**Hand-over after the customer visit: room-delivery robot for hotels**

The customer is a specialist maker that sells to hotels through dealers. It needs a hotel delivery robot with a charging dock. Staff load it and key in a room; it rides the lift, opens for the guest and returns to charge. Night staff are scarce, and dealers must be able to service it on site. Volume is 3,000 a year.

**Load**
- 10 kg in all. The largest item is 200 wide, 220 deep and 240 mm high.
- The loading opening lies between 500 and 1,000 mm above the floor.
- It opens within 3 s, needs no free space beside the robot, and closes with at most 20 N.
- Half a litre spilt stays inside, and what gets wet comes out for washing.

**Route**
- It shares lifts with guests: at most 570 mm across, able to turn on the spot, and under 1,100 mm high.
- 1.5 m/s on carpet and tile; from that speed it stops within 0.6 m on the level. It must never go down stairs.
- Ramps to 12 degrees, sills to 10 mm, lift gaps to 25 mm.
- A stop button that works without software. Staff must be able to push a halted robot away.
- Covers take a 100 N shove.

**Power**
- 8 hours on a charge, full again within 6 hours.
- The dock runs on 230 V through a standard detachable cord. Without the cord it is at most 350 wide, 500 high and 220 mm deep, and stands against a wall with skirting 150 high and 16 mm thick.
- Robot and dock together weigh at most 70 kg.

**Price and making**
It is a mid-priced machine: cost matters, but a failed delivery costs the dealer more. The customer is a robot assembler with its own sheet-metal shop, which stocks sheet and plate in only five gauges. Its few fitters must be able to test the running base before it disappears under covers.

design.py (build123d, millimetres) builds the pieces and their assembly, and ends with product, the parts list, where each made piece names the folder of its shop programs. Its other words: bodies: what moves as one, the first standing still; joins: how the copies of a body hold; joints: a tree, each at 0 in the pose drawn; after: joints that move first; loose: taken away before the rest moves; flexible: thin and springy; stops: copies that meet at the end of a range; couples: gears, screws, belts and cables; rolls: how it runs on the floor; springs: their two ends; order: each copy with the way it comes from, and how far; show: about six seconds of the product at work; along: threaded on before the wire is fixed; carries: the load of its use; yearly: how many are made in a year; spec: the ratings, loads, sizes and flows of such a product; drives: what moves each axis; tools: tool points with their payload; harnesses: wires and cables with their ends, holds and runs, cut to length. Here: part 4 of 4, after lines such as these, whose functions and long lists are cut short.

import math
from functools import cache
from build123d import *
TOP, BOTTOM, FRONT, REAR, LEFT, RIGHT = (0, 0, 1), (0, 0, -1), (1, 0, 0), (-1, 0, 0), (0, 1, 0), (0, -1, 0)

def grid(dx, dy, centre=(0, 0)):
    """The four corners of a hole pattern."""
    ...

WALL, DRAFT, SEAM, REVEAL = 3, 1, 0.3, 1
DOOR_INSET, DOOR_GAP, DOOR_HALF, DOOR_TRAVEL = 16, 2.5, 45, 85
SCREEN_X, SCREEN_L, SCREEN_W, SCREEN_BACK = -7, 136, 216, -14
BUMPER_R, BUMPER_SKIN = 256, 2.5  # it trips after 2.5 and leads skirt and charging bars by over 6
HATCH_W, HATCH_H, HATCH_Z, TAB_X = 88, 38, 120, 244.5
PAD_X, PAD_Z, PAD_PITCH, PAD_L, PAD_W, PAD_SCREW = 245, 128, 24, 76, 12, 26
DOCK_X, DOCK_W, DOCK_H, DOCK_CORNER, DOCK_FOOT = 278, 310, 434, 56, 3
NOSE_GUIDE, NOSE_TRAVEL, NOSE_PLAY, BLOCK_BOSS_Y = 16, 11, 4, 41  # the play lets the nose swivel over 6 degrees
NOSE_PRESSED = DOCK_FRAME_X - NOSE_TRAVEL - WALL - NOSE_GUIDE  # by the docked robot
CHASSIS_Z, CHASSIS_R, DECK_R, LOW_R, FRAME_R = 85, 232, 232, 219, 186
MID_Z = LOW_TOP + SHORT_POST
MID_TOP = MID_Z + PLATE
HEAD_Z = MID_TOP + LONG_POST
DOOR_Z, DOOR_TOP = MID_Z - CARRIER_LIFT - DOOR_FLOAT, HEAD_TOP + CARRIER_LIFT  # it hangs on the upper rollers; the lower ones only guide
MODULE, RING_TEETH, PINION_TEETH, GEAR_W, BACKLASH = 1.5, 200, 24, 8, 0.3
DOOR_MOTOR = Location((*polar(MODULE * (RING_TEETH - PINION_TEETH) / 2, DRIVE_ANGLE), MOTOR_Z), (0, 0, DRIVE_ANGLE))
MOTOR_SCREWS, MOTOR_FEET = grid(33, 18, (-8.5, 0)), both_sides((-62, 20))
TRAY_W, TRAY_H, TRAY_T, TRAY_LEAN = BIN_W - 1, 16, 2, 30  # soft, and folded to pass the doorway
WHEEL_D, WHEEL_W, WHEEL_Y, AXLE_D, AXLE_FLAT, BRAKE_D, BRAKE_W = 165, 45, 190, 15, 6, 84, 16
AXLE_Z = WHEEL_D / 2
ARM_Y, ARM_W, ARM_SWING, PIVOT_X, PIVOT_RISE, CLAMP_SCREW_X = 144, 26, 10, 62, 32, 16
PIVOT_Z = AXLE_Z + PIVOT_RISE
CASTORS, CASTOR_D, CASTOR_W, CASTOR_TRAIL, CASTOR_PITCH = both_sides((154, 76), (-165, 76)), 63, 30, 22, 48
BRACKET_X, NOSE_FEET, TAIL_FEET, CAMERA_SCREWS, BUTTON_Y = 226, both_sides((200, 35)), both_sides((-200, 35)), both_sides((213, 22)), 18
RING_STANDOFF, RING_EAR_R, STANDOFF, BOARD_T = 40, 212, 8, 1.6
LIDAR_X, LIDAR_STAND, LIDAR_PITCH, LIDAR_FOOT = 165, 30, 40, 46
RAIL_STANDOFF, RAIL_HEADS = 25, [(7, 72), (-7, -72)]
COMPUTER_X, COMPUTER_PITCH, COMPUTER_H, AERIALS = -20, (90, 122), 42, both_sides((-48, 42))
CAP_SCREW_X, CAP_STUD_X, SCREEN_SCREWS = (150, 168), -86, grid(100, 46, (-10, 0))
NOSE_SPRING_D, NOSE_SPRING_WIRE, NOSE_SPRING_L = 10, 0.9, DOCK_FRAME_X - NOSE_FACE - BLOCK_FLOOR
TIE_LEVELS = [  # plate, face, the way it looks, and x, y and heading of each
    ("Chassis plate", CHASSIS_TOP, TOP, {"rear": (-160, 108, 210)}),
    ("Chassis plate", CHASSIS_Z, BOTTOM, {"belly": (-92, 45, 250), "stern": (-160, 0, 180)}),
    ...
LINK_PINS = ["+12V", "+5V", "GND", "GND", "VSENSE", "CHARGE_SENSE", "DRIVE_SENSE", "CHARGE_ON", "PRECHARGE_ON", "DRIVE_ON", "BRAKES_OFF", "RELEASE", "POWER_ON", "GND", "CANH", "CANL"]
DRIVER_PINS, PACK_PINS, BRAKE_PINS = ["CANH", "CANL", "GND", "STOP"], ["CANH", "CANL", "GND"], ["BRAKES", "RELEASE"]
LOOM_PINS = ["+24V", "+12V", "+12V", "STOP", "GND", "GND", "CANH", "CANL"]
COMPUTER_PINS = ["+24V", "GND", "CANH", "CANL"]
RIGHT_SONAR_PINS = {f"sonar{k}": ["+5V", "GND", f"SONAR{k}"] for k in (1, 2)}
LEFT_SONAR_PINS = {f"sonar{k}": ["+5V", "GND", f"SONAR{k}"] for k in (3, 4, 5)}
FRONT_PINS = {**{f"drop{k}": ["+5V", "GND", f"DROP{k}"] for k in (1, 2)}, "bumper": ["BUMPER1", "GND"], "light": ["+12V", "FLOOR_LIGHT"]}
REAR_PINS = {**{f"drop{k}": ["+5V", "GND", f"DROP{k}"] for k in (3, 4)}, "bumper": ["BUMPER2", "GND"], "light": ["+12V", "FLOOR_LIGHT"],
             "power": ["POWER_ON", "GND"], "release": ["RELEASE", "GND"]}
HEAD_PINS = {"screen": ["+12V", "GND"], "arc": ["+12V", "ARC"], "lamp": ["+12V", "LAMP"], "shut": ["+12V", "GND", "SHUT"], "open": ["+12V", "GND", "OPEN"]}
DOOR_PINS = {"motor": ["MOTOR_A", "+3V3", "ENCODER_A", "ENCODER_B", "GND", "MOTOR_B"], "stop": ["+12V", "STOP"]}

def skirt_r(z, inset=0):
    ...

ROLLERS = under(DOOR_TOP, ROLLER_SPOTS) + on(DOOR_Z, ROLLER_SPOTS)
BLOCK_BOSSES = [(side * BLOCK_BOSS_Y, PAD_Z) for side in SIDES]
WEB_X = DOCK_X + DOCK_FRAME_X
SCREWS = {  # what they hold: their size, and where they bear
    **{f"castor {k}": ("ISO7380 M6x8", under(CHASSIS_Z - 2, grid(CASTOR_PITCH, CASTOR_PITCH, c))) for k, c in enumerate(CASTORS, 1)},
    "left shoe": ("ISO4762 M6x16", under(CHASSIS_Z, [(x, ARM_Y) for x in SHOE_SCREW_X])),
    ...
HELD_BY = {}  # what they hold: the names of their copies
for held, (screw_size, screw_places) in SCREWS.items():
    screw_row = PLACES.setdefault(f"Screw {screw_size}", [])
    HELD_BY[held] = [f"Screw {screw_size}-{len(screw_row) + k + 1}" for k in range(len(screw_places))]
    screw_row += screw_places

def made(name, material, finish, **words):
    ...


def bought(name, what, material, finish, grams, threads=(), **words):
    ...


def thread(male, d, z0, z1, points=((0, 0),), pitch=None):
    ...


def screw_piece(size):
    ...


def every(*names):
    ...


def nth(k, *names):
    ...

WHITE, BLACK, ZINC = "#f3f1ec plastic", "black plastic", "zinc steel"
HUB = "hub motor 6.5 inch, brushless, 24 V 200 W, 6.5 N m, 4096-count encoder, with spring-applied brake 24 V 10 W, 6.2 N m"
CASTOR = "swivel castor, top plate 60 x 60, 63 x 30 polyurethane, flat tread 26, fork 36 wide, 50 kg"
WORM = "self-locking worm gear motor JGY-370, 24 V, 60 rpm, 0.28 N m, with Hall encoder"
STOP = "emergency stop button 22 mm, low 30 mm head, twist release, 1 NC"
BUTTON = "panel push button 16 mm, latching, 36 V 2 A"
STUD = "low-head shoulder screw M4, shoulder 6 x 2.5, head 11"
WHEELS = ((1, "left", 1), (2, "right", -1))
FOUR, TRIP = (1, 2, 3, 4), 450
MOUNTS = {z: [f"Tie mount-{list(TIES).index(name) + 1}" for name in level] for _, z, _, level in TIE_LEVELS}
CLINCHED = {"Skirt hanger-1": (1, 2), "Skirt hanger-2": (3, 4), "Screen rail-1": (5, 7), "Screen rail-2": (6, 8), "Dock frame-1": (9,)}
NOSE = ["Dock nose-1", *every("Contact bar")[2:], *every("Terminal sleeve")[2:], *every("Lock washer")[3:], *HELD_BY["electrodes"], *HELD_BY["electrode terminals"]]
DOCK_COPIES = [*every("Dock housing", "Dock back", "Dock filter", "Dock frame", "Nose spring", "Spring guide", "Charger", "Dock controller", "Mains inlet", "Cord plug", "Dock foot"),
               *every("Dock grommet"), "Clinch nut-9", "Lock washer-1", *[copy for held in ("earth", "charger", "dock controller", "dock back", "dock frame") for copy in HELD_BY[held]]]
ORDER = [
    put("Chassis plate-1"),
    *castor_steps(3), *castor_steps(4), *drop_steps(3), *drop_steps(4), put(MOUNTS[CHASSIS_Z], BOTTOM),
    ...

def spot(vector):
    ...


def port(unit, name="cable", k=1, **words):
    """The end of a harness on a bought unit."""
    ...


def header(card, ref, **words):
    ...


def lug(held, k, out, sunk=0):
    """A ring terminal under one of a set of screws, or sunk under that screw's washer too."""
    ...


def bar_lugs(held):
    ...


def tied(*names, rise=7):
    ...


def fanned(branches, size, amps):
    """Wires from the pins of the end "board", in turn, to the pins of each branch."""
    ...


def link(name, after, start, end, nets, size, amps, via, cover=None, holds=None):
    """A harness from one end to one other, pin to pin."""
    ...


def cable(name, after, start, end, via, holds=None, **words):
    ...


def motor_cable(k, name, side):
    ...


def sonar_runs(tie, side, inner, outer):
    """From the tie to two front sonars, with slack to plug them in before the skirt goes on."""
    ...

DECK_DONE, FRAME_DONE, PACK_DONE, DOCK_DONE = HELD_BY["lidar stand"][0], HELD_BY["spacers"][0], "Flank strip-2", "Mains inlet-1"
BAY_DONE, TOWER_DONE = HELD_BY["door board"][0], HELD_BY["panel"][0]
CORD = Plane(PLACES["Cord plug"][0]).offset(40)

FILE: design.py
# Rails    battery, 25.6 V 30 Ah, fuse F1 25 A: through relay K1 to the wheel driver (20 A), and through F3 5 A to the rest;
#          its plug, behind the rear skirt, isolates it, and its BMS reports charge, current and temperature by CAN
#          +12V from converter U1, fuse F5 2.5 A: screen 0.9 A, lights 0.8 A, door sensors, relay coils
#          +5V from converter U2, fuse F6 1 A: chassis board, sonars, floor sensors; lidar and depth camera live on the computer's USB
#          +24V through relay K3, fuse F4 2 A: computer 0.8 A, door motor 0.3 A, fan, door board
#          BRAKES, unswitched, fuse F7 1.5 A: the two brake coils, 0.4 A each
#          charge, 29.2 V 7 A: mains inlet, charger, dock controller, electrodes, pads, F2 10 A, relay K2; it also feeds the converters.
#          K2 closes only once CHARGE_SENSE finds the dock's voltage on the pads, and opens when the BMS reports no charging current
# Power    its button starts both converters, and +12V pulls K3 in. K4 then fills the wheel driver's capacitors through 22 ohm, and K1
#          closes when DRIVE_SENSE shows them full; DRIVE_SENSE also shows a welded K1, and the robot then stays braked
# Wheels   phases, Hall sensors and encoders: wheel driver, by the motor cables; it takes its orders by CAN.
#          1.5 m/s ahead, 0.3 in reverse and down ramps; it starts at 1 m/s2, on ramps at 0.2, and brakes at 2.4
# Brakes   on whenever their coils are dead. Power board J7 and J8, by the motor cables; Q5 frees them to drive, and the release button
#          frees them for pushing, with the robot on or off. It won't drive while that button is latched
# Door     motor and encoder: DRV8870 and controller on the door board, by the door harness; its two sensors by the head harness.
#          The current is limited to 15 N at the door's edge; when it rises or the encoder slows, the door opens again
# Stop     its contact, in the door harness, feeds STOP. Without it the door stands, and the wheel driver's stop input brakes at rated
#          torque (0.6 s). 0.9 s later a timer on the power board drops K1, K4 and the brakes' coils, with no software; restart is by the screen
# Others   sonars, floor sensors, bumpers, buttons, floor lights: chassis board; fan, arc light, bin lamp: door board
HARNESSES = [
    *[motor_cable(*wheel) for wheel in WHEELS],
    link("Battery lead", DECK_DONE, header("Power", "J1", keyed="male on the board"), port("Battery", "pack", keyed="female on the pack", after=PACK_DONE), ["GND", "BAT"], "AWG12 silicone", 20,
         [220, [-42, -76, 290], [-24, -99, 255], [-24, -99, 218], [-42, -98, 190], "pack", 190, [-160, -102, 195], [-196, -76, 183]], holds=tied("pack", rise=10)),
    link("Battery data", DECK_DONE, header("Power", "J9"), port("Battery", "data", after=PACK_DONE), PACK_PINS, "AWG26", 0.1,
         [205, [-2, -58, 264], [-14, -90, 258], [-15, -102, 218], [-35, -120, 198], "pack data", 170, [-150, -110, 180], [-174, -80, 158]], "twisted", tied("pack data")),
    link("Drive supply", DECK_DONE, header("Power", "J2", keyed="female on the board"), port("Wheel driver", "supply", keyed="black housings"), ["GND", "DRIVE"], "AWG12 silicone", 20, [100, [-90, -32, 292]]),
    link("Drive CAN", DECK_DONE, header("Power", "J6"), port("Wheel driver", "can"), DRIVER_PINS, "AWG26", 0.1, [80, [-82, 6, 275]], "twisted"),
    link("Board link", DECK_DONE, header("Power", "J5"), header("Chassis", "J1"), LINK_PINS, "AWG24", 0.8, [80, [29, 17, 268]]),
    {"name": "Charge leads", "after": DECK_DONE,
     "ends": {"board": header("Power", "J3"), **bar_lugs("pad terminals")},
     "holds": {**tied("charge", rise=8), "fork": {"at": [203, 16, PAD_Z + 4], "along": FRONT}},
     "runs": [["board", 95, [15, -68, 268], "charge", 290, [95, -95, 245], [112, -107, 218], [130, -85, 175], [170, 0, 150], "fork"], ["fork", 45, "minus"], ["fork", 42, "plus"]],
     "wires": fanned({"minus": ["GND"], "plus": ["CHARGE"]}, "AWG16 silicone", 7)},
    {"name": "Front floor harness", "after": DECK_DONE,
     "ends": {"board": header("Chassis", "J4"), **{f"drop{k}": port("Drop sensor", k=k, keyed="numbered") for k in (1, 2)}, "bumper": port("Bumper switch"), "light": port("Floor light")},
     "holds": tied("front right", "front left"),
     "runs": [{"via": ["board", 230, [98, -70, 272], [119, -110, 255], [121, -116, 218], [145, -100, 196], "front right"], "cover": "tape"},
              ["front right", 110, [172, -45, 190], [188, -78, 166], "drop1"], ["front right", 180, [166, -42, 185], [190, -105, 150], [200, -125, 130], "light"], ["front right", 95, "front left"],
              ["front left", 115, [168, 62, 192], [188, 82, 166], "drop2"], ["front left", 235, [172, 42, 185], [158, 12, 130], [178, 0, 88], [192, 0, 58], "bumper"]],
     "wires": fanned(FRONT_PINS, "AWG26", 0.2)},
    {"name": "Rear floor harness", "after": DECK_DONE,
     "ends": {"board": header("Chassis", "J5"), **{f"drop{k}": port("Drop sensor", k=k, keyed="numbered") for k in (3, 4)}, "bumper": port("Bumper switch", k=2), "light": port("Floor light", k=2),
              **{name: port("Push button", k=k, keyed=f"{colour} housing") for k, name, colour in ((1, "power", "red"), (2, "release", "yellow"))}},
     "holds": {**tied("rear floor", "rear", "belly", "stern"), "pillar": {"tie": "Deck pillar-3", "at": [-95, 133.5, 160], "along": BOTTOM}},
     "runs": [{"via": ["board", 86, [54, 70, 258], "rear floor", 175, [-8, 90, 236], [-22, 98, 218], [-60, 112, 192], "pillar"], "cover": "tape"}, ["pillar", 110, "rear"],
              ["rear", 110, [-180, 50, 115], "power"], ["rear", 160, [-170, 15, 112], [-178, -14, 120], "release"], ["rear", 75, [-186, 104, 118], "light"],
              {"via": ["pillar", 160, [-80, 106, 88], [-82, 82, 70], "belly", 90, "stern"], "cover": "tape"},
              ["stern", 70, [-182, 26, 77], "drop3"], ["stern", 70, [-182, -26, 77], "drop4"], ["stern", 122, [-186, 14, 58], [-204, -14, 58], "bumper"]],
     "wires": fanned(REAR_PINS, "AWG26", 0.2)},
    {"name": "Right sonar harness", "after": DECK_DONE,
     "ends": {"board": header("Chassis", "J2"), **{f"sonar{k}": port("Front sonar", k=k, keyed="numbered") for k in (1, 2)}},
     "holds": tied("right sonars"),
     "runs": [{"via": ["board", 115, [74, -75, 262], [84, -105, 250], "right sonars"], "cover": "tape"}, *sonar_runs("right sonars", -1, "sonar2", "sonar1")],
     "wires": fanned(RIGHT_SONAR_PINS, "AWG26", 0.05)},
    {"name": "Left sonar harness", "after": DECK_DONE,
     "ends": {"board": header("Chassis", "J3"), **{f"sonar{k}": port("Front sonar", k=k, keyed="numbered") for k in (3, 4)}, "sonar5": port("Rear sonar")},
     "holds": tied("left sonars", "flank", "tail"),
     "runs": [{"via": ["board", 110, [84, 75, 260], "left sonars"], "cover": "tape"}, *sonar_runs("left sonars", 1, "sonar3", "sonar4"),
              ["left sonars", 180, [60, 172, 226], "flank", 145, [-125, 145, 230], "tail", 150, [-195, 50, 262], [-192, 10, 245], "sonar5"]],
     "wires": fanned(LEFT_SONAR_PINS, "AWG26", 0.05)},
    link("Main loom", DECK_DONE, header("Power", "J4"), header("Door", "J1", after=FRAME_DONE), LOOM_PINS, "AWG20", 1.5, [260, [30, -22, 285], [66, -30, 302], [76, -32, 330], [80, -32, 378], [103, -34, 398]], "braid"),
    link("Computer supply", BAY_DONE, header("Door", "J2"), port("Computer", "supply"), COMPUTER_PINS, "AWG22", 0.8, [145, [100, -8, 390], [50, -8, 405]], "twisted"),
    link("Fan lead", BAY_DONE, header("Door", "J4"), port("Fan"), ["+24V", "GND"], "AWG26", 0.07, [90, [150, 70, 368]]),
    link("Speaker lead", BAY_DONE, port("Computer", "speaker"), port("Speaker", pitch=10), ["SPEAKER_A", "SPEAKER_B"], "AWG24", 0.3, [160, [35, -75, 398], [70, -122, 392]], "twisted"),
    cable("Lidar cable", FRAME_DONE, port("Lidar"), port("Computer", "lidar"), [275, [90, 22, 280], [76, 27, 330], [74, 24, 405], [48, 22, 432]], kind="USB cable", d=4, amps=0.5),
    cable("Depth camera cable", FRAME_DONE, port("Depth camera"), port("Computer", "camera"),
          [480, [150, 48, 180], [122, 98, 185], [116, 112, 218], [110, 98, 268], [84, 52, 288], [76, 37, 330], [74, 40, 405], [48, 41, 432]], kind="USB cable", d=4, amps=0.5),
    {"name": "Door harness", "after": TOWER_DONE,
     "ends": {"board": header("Door", "J3"), "motor": port("Door motor", pitch=16), "stop": port("Stop body")},
     "holds": {**tied("bay"), "post": {"tie": "Short post-3", "at": [-92, 43, 400], "along": TOP}},
     "runs": [{"via": ["board", 180, [115, 54, 375], [70, 62, 368], [30, 86, 348], "bay", 140, [-70, 78, 350], "post"], "cover": "tape"},
              ["post", 140, [-60, 20, 430], [-20, 14, 440], "motor"], ["post", 145, [-105, 52, 432], [-130, 42, 420], [-122, 10, 436], "stop"]],
     "wires": fanned(DOOR_PINS, "AWG24", 0.3)},

    {"name": "Head harness", "after": FRAME_DONE,
     "ends": {"board": header("Door", "J5"), "screen": port("Screen board", "screen"), "arc": port("Arc light"), "lamp": port("Bin lamp"),
              **{name: port("Limit switch", k=k, keyed="labelled") for k, name in ((1, "shut"), (2, "open"))}},
     "holds": {**tied("head", "limits"), **{name: {"tie": "Long post-2", "at": [139, -56.5, z], "along": TOP} for name, z in (("low", 640), ("high", 775))}},
     "runs": [{"via": ["board", 320, [152, -5, MID_Z], "low", 140, "high", 180, [152, -5, HEAD_Z], [138, -10, 890], "head"], "cover": "braid"},
              ["high", 95, [152, -30, 812], "lamp"], ["head", 155, [70, -22, 888], [70, -25, 910], [90, -22, 925], "screen"], ["head", 160, [82, -5, 895], [120, -15, 912], "arc"],
              ["head", 125, "limits"], ["limits", 112, "shut"], ["limits", 112, "open"]],
     "wires": fanned(HEAD_PINS, "AWG24", 0.9)},
    cable("Screen network", FRAME_DONE, port("Computer", "network"), port("Screen board", "network"),
          [345, [25, -16, 445], [115, 0, 458], [152, 5, MID_Z], "low", 115, "high", 320, [152, 5, HEAD_Z], [148, 6, 915], [105, 4, 938]],
          {name: {"tie": "Long post-1", "at": [139, 57, z], "along": TOP} for name, z in (("low", 610), ("high", 720))}, kind="Cat6", d=4),
    cable("Top camera lead", "Top camera-1", port("Top camera"), port("Screen board", "camera"), [70], kind="USB cable", d=2.5, amps=0.2),
    {"name": "Dock mains", "after": DOCK_DONE,
     "ends": {"inlet": port("Mains inlet", "tabs", pitch=8), "charger": port("Charger", "in"), "earth": lug("earth", 0, TOP)},
     "runs": [["inlet", 85, "charger"], ["inlet", 70, [335, -90, 118], "earth"]],
     "wires": [["L", "inlet.1", "charger.1", "0.75 mm2 brown 600 V", 1.2], ["N", "inlet.3", "charger.3", "0.75 mm2 blue 600 V", 1.2], ["PE", "inlet.2", "earth.1", "0.75 mm2 green-yellow"]]},
    link("Charger lead", DOCK_DONE, port("Charger", "out", pitch=4), port("Dock controller", "in", keyed="male, the output female"), ["GND", "+29V"], "AWG16 silicone", 7,
         [320, [355, 120, 85], [378, 70, 125], [380, 6, 150], [380, 5, 170], [376, 25, 198], [355, 66, 192]]),
    {"name": "Electrode leads", "after": DOCK_DONE,
     "ends": {"board": port("Dock controller", "out", keyed="female, the input male"), **bar_lugs("electrode terminals")},
     "holds": {"fork": {"at": [288, 12, PAD_Z], "along": REAR}},
     "runs": [["board", 252, [355, -66, 192], [376, -25, 198], [380, -5, 170], [365, -4, 132], [WEB_X, 0, PAD_Z], "fork"], ["fork", 42, "minus"], ["fork", 42, "plus"]],
     "wires": fanned({"minus": ["GND"], "plus": ["CHARGE"]}, "AWG16 silicone", 7)},
    cable("Mains cord", "Cord plug-1", {"on": "Mains inlet-1", "drawn": "Cord plug-1", "by": "C13", "at": spot(CORD.origin), "out": spot(CORD.z_dir)},
          {"by": "open", "body": "dock", "at": [640, -525, 3.5], "out": REAR}, [670, [340, -250, 55], [325, -330, 4], [342, -430, 4], [400, -545, 4], [510, -562, 4]], kind="3x0.75 black mains cord", d=6.5, amps=1.2),
]

product = {
    "name": "Hotel delivery robot with charging dock",
    "yearly": 3000,
    "pieces": {
        **made("Left shell", "ABS", WHITE), **made("Right shell", "ABS", WHITE), **made("Lower panel", "ABS", WHITE), **made("Door", "ABS", WHITE),
        **made("Top cap", "ABS", WHITE), **made("Front skirt", "ABS", WHITE), **made("Rear skirt", "ABS", WHITE), **made("Cargo bin", "ABS", "light grey plastic"),
        **made("Slot liner", "ABS", "#4a4640 plastic"), **made("Spill tray", "TPE", "grey plastic"), **made("Flank strip", "PC", "#a8a498 plastic"),
        **made("Light arc", "PC", "#1c2cff plastic"), **made("Waist ring", "PC", "#16306c plastic"), **made("Bumper", "TPE", WHITE), **made("Service hatch", "TPE", WHITE),
        **made("Chassis plate", "mild steel S235", "black paint"), **made("Deck", "mild steel S235", "black paint"), **made("Swing arm", "steel C45", ZINC),
        **made("Axle clamp", "structural steel S355", ZINC), **made("Pivot fork", "structural steel S355", ZINC), **made("Pivot pin", "stainless steel 303", "stainless steel"),
        **made("Castor shoe", "structural steel S355", ZINC), **made("Drop bracket", "steel DC01", ZINC), **made("Seam rail", "mild steel S235", ZINC),
        **made("Bin threshold", "ABS", "light grey plastic"), **made("Screen gasket", "foam", "black foam"),
        **made("Deck pillar", "aluminium 6061-T6", "aluminium"), **made("Frame spacer", "aluminium 6061-T6", "aluminium"),
        **made("Battery tray", "steel DC01", ZINC), **made("Battery strap", "steel DC01", ZINC), **made("Battery pad", "foam", "black foam"),
        **made("Nose bracket", "mild steel S235", ZINC), **made("Button bracket", "steel DC01", ZINC), **made("Skirt hanger", "steel DC01", ZINC), **made("Lidar stand", "steel DC01", ZINC),
        **made("Charge block", "PC-ABS V0", BLACK), **made("Contact bar", "brass C260", "nickel"),
        **made("Lower plate", "mild steel S235", "black paint"), **made("Middle plate", "aluminium 5052-H32", "aluminium"), **made("Head plate", "aluminium 5052-H32", "aluminium"),
        **made("Short post", "aluminium 6063-T6", "aluminium"), **made("Long post", "aluminium 6063-T6", "aluminium"),
        **made("Shell rail", "mild steel S235", ZINC), **made("Panel bracket", "mild steel S235", ZINC), **made("Motor bracket", "steel DC01", ZINC), **made("Screen rail", "steel DC01", ZINC),
        **made("Door track", "PBT-GF30", BLACK), **made("Door carrier", "mild steel S235", ZINC), **made("Door roller", "acetal (POM)", "white plastic"),
        **made("Door sector", "acetal (POM)", "white plastic"), **made("Door pinion", "free-cutting steel 11SMnPb30", "blackened steel"), **made("Sensor shim", "mild steel S235", ZINC),
        **made("Power board", "FR4", "green"), **made("Chassis board", "FR4", "green"), **made("Door board", "FR4", "green"),
        **made("Dock housing", "PC-ABS V0", WHITE), **made("Dock back", "PC-ABS V0", WHITE), **made("Dock nose", "PC-ABS V0", WHITE),
        **made("Dock filter", "PC", BLACK), **made("Dock frame", "mild steel S235", ZINC), **made("Nose spring", "stainless steel 304", "stainless steel"),
        **bought("Hub stator", HUB, "steel", "steel", 1650), **bought("Hub rotor", HUB, "aluminium", "dark grey paint", 1100), **bought("Hub brake", HUB, "steel", ZINC, 520),
        **bought("Hub tyre", HUB, "rubber", "black rubber", 430), **bought("Hub bearing", HUB, "steel", "steel", 30),
        **bought("Castor plate", CASTOR, "steel", ZINC, 86), **bought("Castor fork", CASTOR, "steel", ZINC, 120), **bought("Castor wheel", CASTOR, "polyurethane", "dark grey plastic", 98),
        **bought("Pivot bush", "flanged plain bush 10 x 12 x 10, flange 18, plastic", "filled pa6 with solid lubricant", "dark grey plastic", 0.71),
        **bought("Arm buffer", "rubber buffer 15 x 15, M4 stud", "rubber", "black rubber", 6, thread(True, 4, 0, -6)),
        **bought("Door buffer", "rubber buffer 15 x 15, M4 stud", "rubber", "black rubber", 6, thread(True, 4, 0, -6)),
        **bought("Battery", "LiFePO4 battery pack 25.6 V 30 Ah with protection board (BMS), thermistor and CAN", "abs", "#2456a0 plastic", 7000),
        **bought("Wheel driver", "dual servo driver for hub motors, 24 V, 2 x 15 A, CAN, stop input", "aluminium", "black paint", 430),
        **bought("Computer", "navigation computer 24 V 20 W with inertial unit, Wi-Fi, 4G and CAN", "aluminium", "dark grey paint", 750, thread(False, 6.35, COMPUTER_H, COMPUTER_H - 7, AERIALS, 0.7)),
        **bought("Aerial", "stub aerial, SMA, Wi-Fi and 4G", "abs", BLACK, 8, thread(True, 6.35, 0, -5, pitch=0.7)),
        **bought("Lidar", "time-of-flight lidar, 270 degrees, 25 m, USB, 5 V 2.5 W", "pc", BLACK, 190, thread(False, 3, 0, 6, grid(LIDAR_PITCH, LIDAR_PITCH))),
        **bought("Depth camera", "colour and depth camera 90 x 25 x 25, USB, 5 V 2.5 W", "aluminium", "black paint", 75, thread(False, 3, 0, 6, [(0, y) for _, y in CAMERA_SCREWS])),
        **bought("Front sonar", "ultrasonic sensor M16 x 1, 5 V, dark", "abs", "dark grey plastic", 9, thread(True, 16, 0, -10, pitch=1)),
        **bought("Rear sonar", "ultrasonic sensor M16 x 1, 5 V, white", "abs", WHITE, 9, thread(True, 16, 0, -10, pitch=1)),
        **bought("Drop sensor", "time-of-flight floor sensor, 20 to 1300 mm, 5 V, NPN pulse output", "abs", BLACK, 5),
        **bought("Bumper switch", "safety edge switch 14 x 10, 730 long, self-adhesive, 2 mm to trip and 4 more to give", "rubber", "black rubber", 70),
        **bought("Floor light", "blue LED strip, potted, 12 V 2.4 W, 520 long, self-adhesive", "polyurethane", "#1c2cff plastic", 18),
        **bought("Arc light", "blue LED strip, side-bending, 12 V 4 W, 880 long, self-adhesive", "polyimide", "#1c2cff plastic", 14),
        **bought("Push button", BUTTON, "stainless steel", "stainless steel", 14, thread(True, 16, 0, -20, pitch=1)),
        **bought("Button nut", "panel nut M16 x 1", "brass", "nickel", 4, thread(False, 16, 0, -4, pitch=1)),
        **bought("Stop body", STOP, "pa6", "yellow plastic", 30, thread(True, 22, 0, -14, pitch=1.5)), **bought("Stop head", STOP, "pa6", "#8c1c14 plastic", 9),
        **bought("Panel nut", "panel nut M22 x 1.5", "pa6", "grey plastic", 4, thread(False, 22, 0, -5.5, pitch=1.5)),
        **bought("Door motor", WORM, "zinc alloy", "zinc alloy", 147, thread(False, 3, 0, -5, MOTOR_SCREWS)), **bought("Door shaft", WORM, "steel", "steel", 8.6),
        **bought("Roller spacer", "spacer sleeve 4.2 x 6.5 x 2", "brass", "nickel", 0.3),
        **bought("Limit switch", "inductive proximity sensor 30 x 18 x 10, 5 mm, 12 V, NPN", "abs", "orange plastic", 15),
        **bought("Bin lamp", "LED panel lamp 22 mm, 12 V 1 W", "pc", "clear", 8, thread(True, 22, 0, -12, pitch=1.5)),
        **bought("Fan", "fan 60 x 15, 24 V 1.5 W", "pbt", BLACK, 40), **bought("Speaker", "full-range loudspeaker 52 x 52, 8 ohm, 5 W", "steel", "black paint", 110),
        **bought("Fan guard", "finger guard for a 60 mm fan", "steel", "chrome", 14),
        **bought("Touchscreen", "10.1 inch touchscreen, 1920 x 1200, 5 W", "glass", "#16161c paint", 520, thread(False, 3, SCREEN_BACK, SCREEN_BACK + 6, SCREEN_SCREWS)),
        **bought("Screen board", "screen computer in a shield can, plugs onto the display, 12 V 5 W", "aluminium", "aluminium", 110),
        **bought("Top camera", "camera module with oval window, USB, 5 V 1 W", "pc", "#38342e plastic", 14),
        **bought("Charger", "enclosed LiFePO4 charger, 230 V in, 29.2 V 7 A out, metal case", "aluminium", "aluminium", 750),
        **bought("Dock controller", "dock controller with infrared presence sensor and 10 A output relay", "abs", BLACK, 70),
        **bought("Mains inlet", "IEC appliance inlet with switch and T3.15 A fuse, C14, snap-in for a 3 mm wall", "pa6", BLACK, 28),
        **bought("Cord plug", "mains cord with moulded C13 plug", "pvc", BLACK, 35),
        **bought("Chassis grommet", "rubber grommet 18 x 12 x 6.4", "rubber", "black rubber", 2),
        **bought("Motor grommet", "rubber grommet 40 x 32 x 5", "rubber", "black rubber", 7),
        **bought("Sill brush", "self-adhesive pile seal 7 x 12, 325 long", "felt", "dark grey fabric", 4),
        **bought("Slot nut", "T-slot nut M4 with spring ball, slot 6", "steel", ZINC, 3.2, thread(False, 4, -0.8, -5.3)),
        **bought("Terminal sleeve", "spacer sleeve 4.3 x 8 x 5", "brass", "nickel", 1.5),
        **bought("Dock grommet", "rubber grommet 30 x 24 x 3", "rubber", "black rubber", 4), **bought("Frame grommet", "rubber grommet 30 x 24 x 5", "rubber", "black rubber", 5),
        **bought("Lock washer", "serrated lock washer DIN 6798 A 4.3", "steel", ZINC, 0.13),
        **bought("Tie mount", "self-adhesive cable tie mount 19 x 19", "pa6", "white plastic", 1),
        **bought("Board standoff", "hexagon standoff M3 x 8, male-female", "brass", "brass", 1.6, thread(True, 3, 0, -4.5) + thread(False, 3, STANDOFF, STANDOFF - 6)),
        **bought("Ring standoff", "hexagon standoff M4 x 40, male-female", "brass", "brass", 14, thread(True, 4, 0, -6) + thread(False, 4, RING_STANDOFF, RING_STANDOFF - 8)),
        **bought("Buffer standoff", "hexagon standoff M4 x 40, male-female, steel", "steel", ZINC, 13, thread(True, 4, 0, -6) + thread(False, 4, RING_STANDOFF, RING_STANDOFF - 8)),
        **bought("Spring guide", "round standoff 7 x 30, M3 stud", "brass", "nickel", 10, thread(True, 3, 0, -4)),
        **bought("Rail standoff", "hexagon standoff M4 x 25, male-female", "steel", ZINC, 8, thread(True, 4, 0, -6) + thread(False, 4, RAIL_STANDOFF, RAIL_STANDOFF - 8)),
        **bought("Cap stud", STUD, "steel", ZINC, 2.7, thread(True, 4, 0, -4.5)), **bought("Tray stud", STUD, "steel", ZINC, 2.7, thread(True, 4, 0, -4.5)),
        "Fork dowel": {"bought": "ISO2338 5x10"}, "Strap stud": {"bought": "STUD M4x10"}, "Strap nut": {"bought": "ISO10511 M4"},
        "Clinch nut": {"bought": "CLINCH M4"}, "Set screw": {"bought": "ISO4026 M4x5"}, "Washer": {"bought": "ISO7089 M4"},
        "Bearing inner": {"bought": "BEARING 624"}, "Bearing outer": {"bought": "BEARING 624"}, "Insert": {"bought": "INSERT M3x4"},
        "E-clip": {"bought": "DIN6799 8", "flexible": True}, "Dock foot": {"bought": "FOOT 20x3"},
        **{f"Screw {size}": screw_piece(size) for size, _ in SCREWS.values()},
    },
    "bodies": {
        "frame": ["Chassis plate-1"],
        **{f"{name} arm": [*nth(k, "Swing arm", "Axle clamp", "Hub stator", "Hub brake", "Castor shoe", "Castor plate"), f"Pivot bush-{2 * k - 1}", f"Pivot bush-{2 * k}",
                           *HELD_BY[f"{name} clamp"], *HELD_BY[f"{name} shoe"], *HELD_BY[f"castor {k}"]] for k, name, _ in WHEELS},
        **{f"{name} wheel": [*nth(k, "Hub rotor", "Hub tyre"), f"Hub bearing-{2 * k - 1}", f"Hub bearing-{2 * k}"] for k, name, _ in WHEELS},
        **{f"castor {k}": [f"Castor fork-{k}"] for k in FOUR},
        **{f"castor wheel {k}": [f"Castor wheel-{k}"] for k in FOUR},
        "door": [*every("Door", "Door carrier", "Door sector", "Roller spacer", "Bearing inner"), *every("Insert")[:6],
                 *[copy for held in ("rollers", "door top", "door foot", "sector") for copy in HELD_BY[held]]],
        **{f"roller {k}": nth(k, "Door roller", "Bearing outer") for k in FOUR},
        "pinion": ["Door shaft-1", "Door pinion-1", "Set screw-1"],
        "hatch": ["Service hatch-1"],
        "dock": DOCK_COPIES,
        "dock nose": NOSE,
    },
    "joins": [
        *[[f"Pivot bush-{k}", f"Swing arm-{(k + 1) // 2}", "press"] for k in FOUR],
        *[[f"E-clip-{k}", f"Pivot pin-{(k + 1) // 2}", "snap"] for k in FOUR],
        *[[f"Bearing outer-{k}", f"Door roller-{k}", "snap"] for k in FOUR],
        *[[copy, "Door-1" if k < 6 else "Slot liner-1", "press"] for k, copy in enumerate(every("Insert"))],  # knurled and melted in
        *[[copy, "Chassis plate-1", "glue"] for copy in every("Floor light")],
        *[[copy, f"{plate}-1", "glue"] for plate, z, _, _ in TIE_LEVELS for copy in MOUNTS[z]],
        *[[f"Clinch nut-{k}", sheet, "press"] for sheet, nuts in CLINCHED.items() for k in nuts],
        *[[copy, "Dock housing-1", "glue"] for copy in every("Dock foot", "Dock filter")],
        *[[copy, skirt, "glue"] for k, skirt in ((1, "Front skirt-1"), (2, "Rear skirt-1")) for copy in nth(k, "Bumper", "Bumper switch")],
        *[[copy, "Chassis plate-1", "press"] for copy in every("Fork dowel")],
        *[[copy, "Battery tray-1", "press"] for copy in every("Strap stud")],
        ["Battery pad-1", "Battery strap-1", "glue"], ["Screen gasket-1", "Touchscreen-1", "glue"],
        ["Spill tray-1", "Cargo bin-1", "rests"], ["Bin threshold-1", "Cargo bin-1", "glue"], ["Sill brush-1", "Bin threshold-1", "glue"],
        ["Flank strip-1", "Left shell-1", "glue"], ["Flank strip-2", "Right shell-1", "glue"],  # on tape that peels off to reach the shells' screws
        ["Light arc-1", "Top cap-1", "glue"], ["Arc light-1", "Light arc-1", "glue"], ["Top camera-1", "Top cap-1", "glue"],
        ["Mains inlet-1", "Dock housing-1", "snap"],
        ["Cord plug-1", "Mains inlet-1", "press"],  # held by its sprung contacts, and pulled out by hand
    ],
    "joints": [
        *[{"name": f"{name} suspension", "type": "hinge", "on": "frame", "moves": f"{name} arm", "at": [PIVOT_X, side * ARM_Y, PIVOT_Z], "axis": LEFT, "range": [-ARM_SWING, ARM_SWING]} for _, name, side in WHEELS],
        *[{"name": f"{name} wheel", "type": "hinge", "on": f"{name} arm", "moves": f"{name} wheel", "at": [0, side * WHEEL_Y, AXLE_Z], "axis": LEFT} for _, name, side in WHEELS],
        *[{"name": f"swivel {k}", "type": "hinge", "on": body, "moves": f"castor {k}", "at": [x, y, CHASSIS_Z - 8], "axis": TOP}
          for k, (x, y), body in zip(FOUR, CASTORS, ("left arm", "right arm", "frame", "frame"))],
        *[{"name": f"castor wheel {k}", "type": "hinge", "on": f"castor {k}", "moves": f"castor wheel {k}", "at": [x - CASTOR_TRAIL, y, CASTOR_D / 2], "axis": LEFT} for k, (x, y) in zip(FOUR, CASTORS)],
        {"name": "door", "type": "hinge", "on": "frame", "moves": "door", "at": [0, 0, (DOOR_Z + DOOR_TOP) / 2], "axis": BOTTOM, "range": [0, DOOR_TRAVEL]},
        *[{"name": f"roller {k}", "type": "hinge", "on": "door", "moves": f"roller {k}", "at": tuple((place * Pos(0, 0, 4.5)).position), "axis": TOP} for k, place in zip(FOUR, ROLLERS)],
        {"name": "pinion", "type": "hinge", "on": "frame", "moves": "pinion", "at": tuple(DOOR_MOTOR.position), "axis": BOTTOM},
        # The soft hatch sticks in the skirt, and is pulled off to reach the power and brake release buttons.
        {"name": "hatch", "type": "slide", "on": "frame", "moves": "hatch", "at": [-skirt_r(HATCH_Z), 0, HATCH_Z], "axis": REAR, "range": [0, 40], "loose": True},
        # Nothing guides the dock: it stands on the floor, and the robot parts from it by driving away
        {"name": "dock gap", "type": "slide", "on": "frame", "moves": "dock", "at": [DOCK_X, 0, PAD_Z], "axis": FRONT, "range": [0, TRIP], "loose": True},
        {"name": "dock nose", "type": "slide", "on": "dock", "moves": "dock nose", "at": [DOCK_X, 0, PAD_Z], "axis": FRONT, "range": [-NOSE_PRESSED, NOSE_TRAVEL], "after": {"dock gap": TRIP}},
    ],
    "stops": [
        *[{"joint": f"{name} suspension", "at": at, "between": [f"Swing arm-{k}", f"Arm buffer-{k + more}"]} for k, name, _ in WHEELS for at, more in ((ARM_SWING, 0), (-ARM_SWING, 2))],
        {"joint": "door", "at": 0, "between": ["Door-1", "Door buffer-1"]}, {"joint": "door", "at": DOOR_TRAVEL, "between": ["Door-1", "Door buffer-2"]},
        {"joint": "dock nose", "at": -NOSE_PRESSED, "between": ["Dock nose-1", "Dock housing-1"]}, {"joint": "dock nose", "at": NOSE_TRAVEL, "between": ["Dock nose-1", "Dock frame-1"]},
    ],
    "couples": [{"follows": "pinion", "drive": "door", "ratio": RING_TEETH / PINION_TEETH, "between": ["Door pinion-1", "Door sector-1"]}],
    "springs": [
        *[{"copy": f"Nose spring-{k}", "from": ["dock", [WEB_X, y, z]], "to": ["dock nose", [WEB_X - NOSE_SPRING_L, y, z]]} for k, (y, z) in enumerate(BLOCK_BOSSES, 1)],
    ],
    "drives": [
        *[{"joint": f"{name} wheel", "by": nth(k, "Hub stator", "Hub rotor"), "rated": 6.5, "peak": 12, "speed": 1044, "brake": True} for k, name, _ in WHEELS],
        {"joint": "door", "by": ["Door motor-1", "Door shaft-1"], "rated": 2.1, "peak": 3, "speed": 43, "brake": True},
    ],
    "rolls": {"along": FRONT, "wheels": [*[[f"{name} wheel", f"Hub tyre-{k}"] for k, name, _ in WHEELS], *[[f"castor wheel {k}", f"Castor wheel-{k}"] for k in FOUR]]},
    "tools": [{"on": "Spill tray-1", "at": [-30, 0, MID_TOP + WALL + TRAY_T], "payload_kg": 10}],
    "carries": [{"on": ["Spill tray-1"], "newtons": 100}],
    "order": ORDER,
    "harnesses": HARNESSES,
    "show": [{"light": True, "seconds": 0.4}, {"move": {"roll": -TRIP, "dock gap": TRIP, "dock nose": -NOSE_PRESSED}, "seconds": 1.4}, {"move": {"door": DOOR_TRAVEL}, "seconds": 2}, {"move": {"door": 0}, "seconds": 2},
             {"move": {"roll": 0, "dock gap": 0, "dock nose": 0}, "seconds": 1.4}],
    "spec": {"grams": 60000, "size": [None, 2 * BUMPER_R, 975], "volts": 25.6, "watts": 90, "run_hours": 8},
}
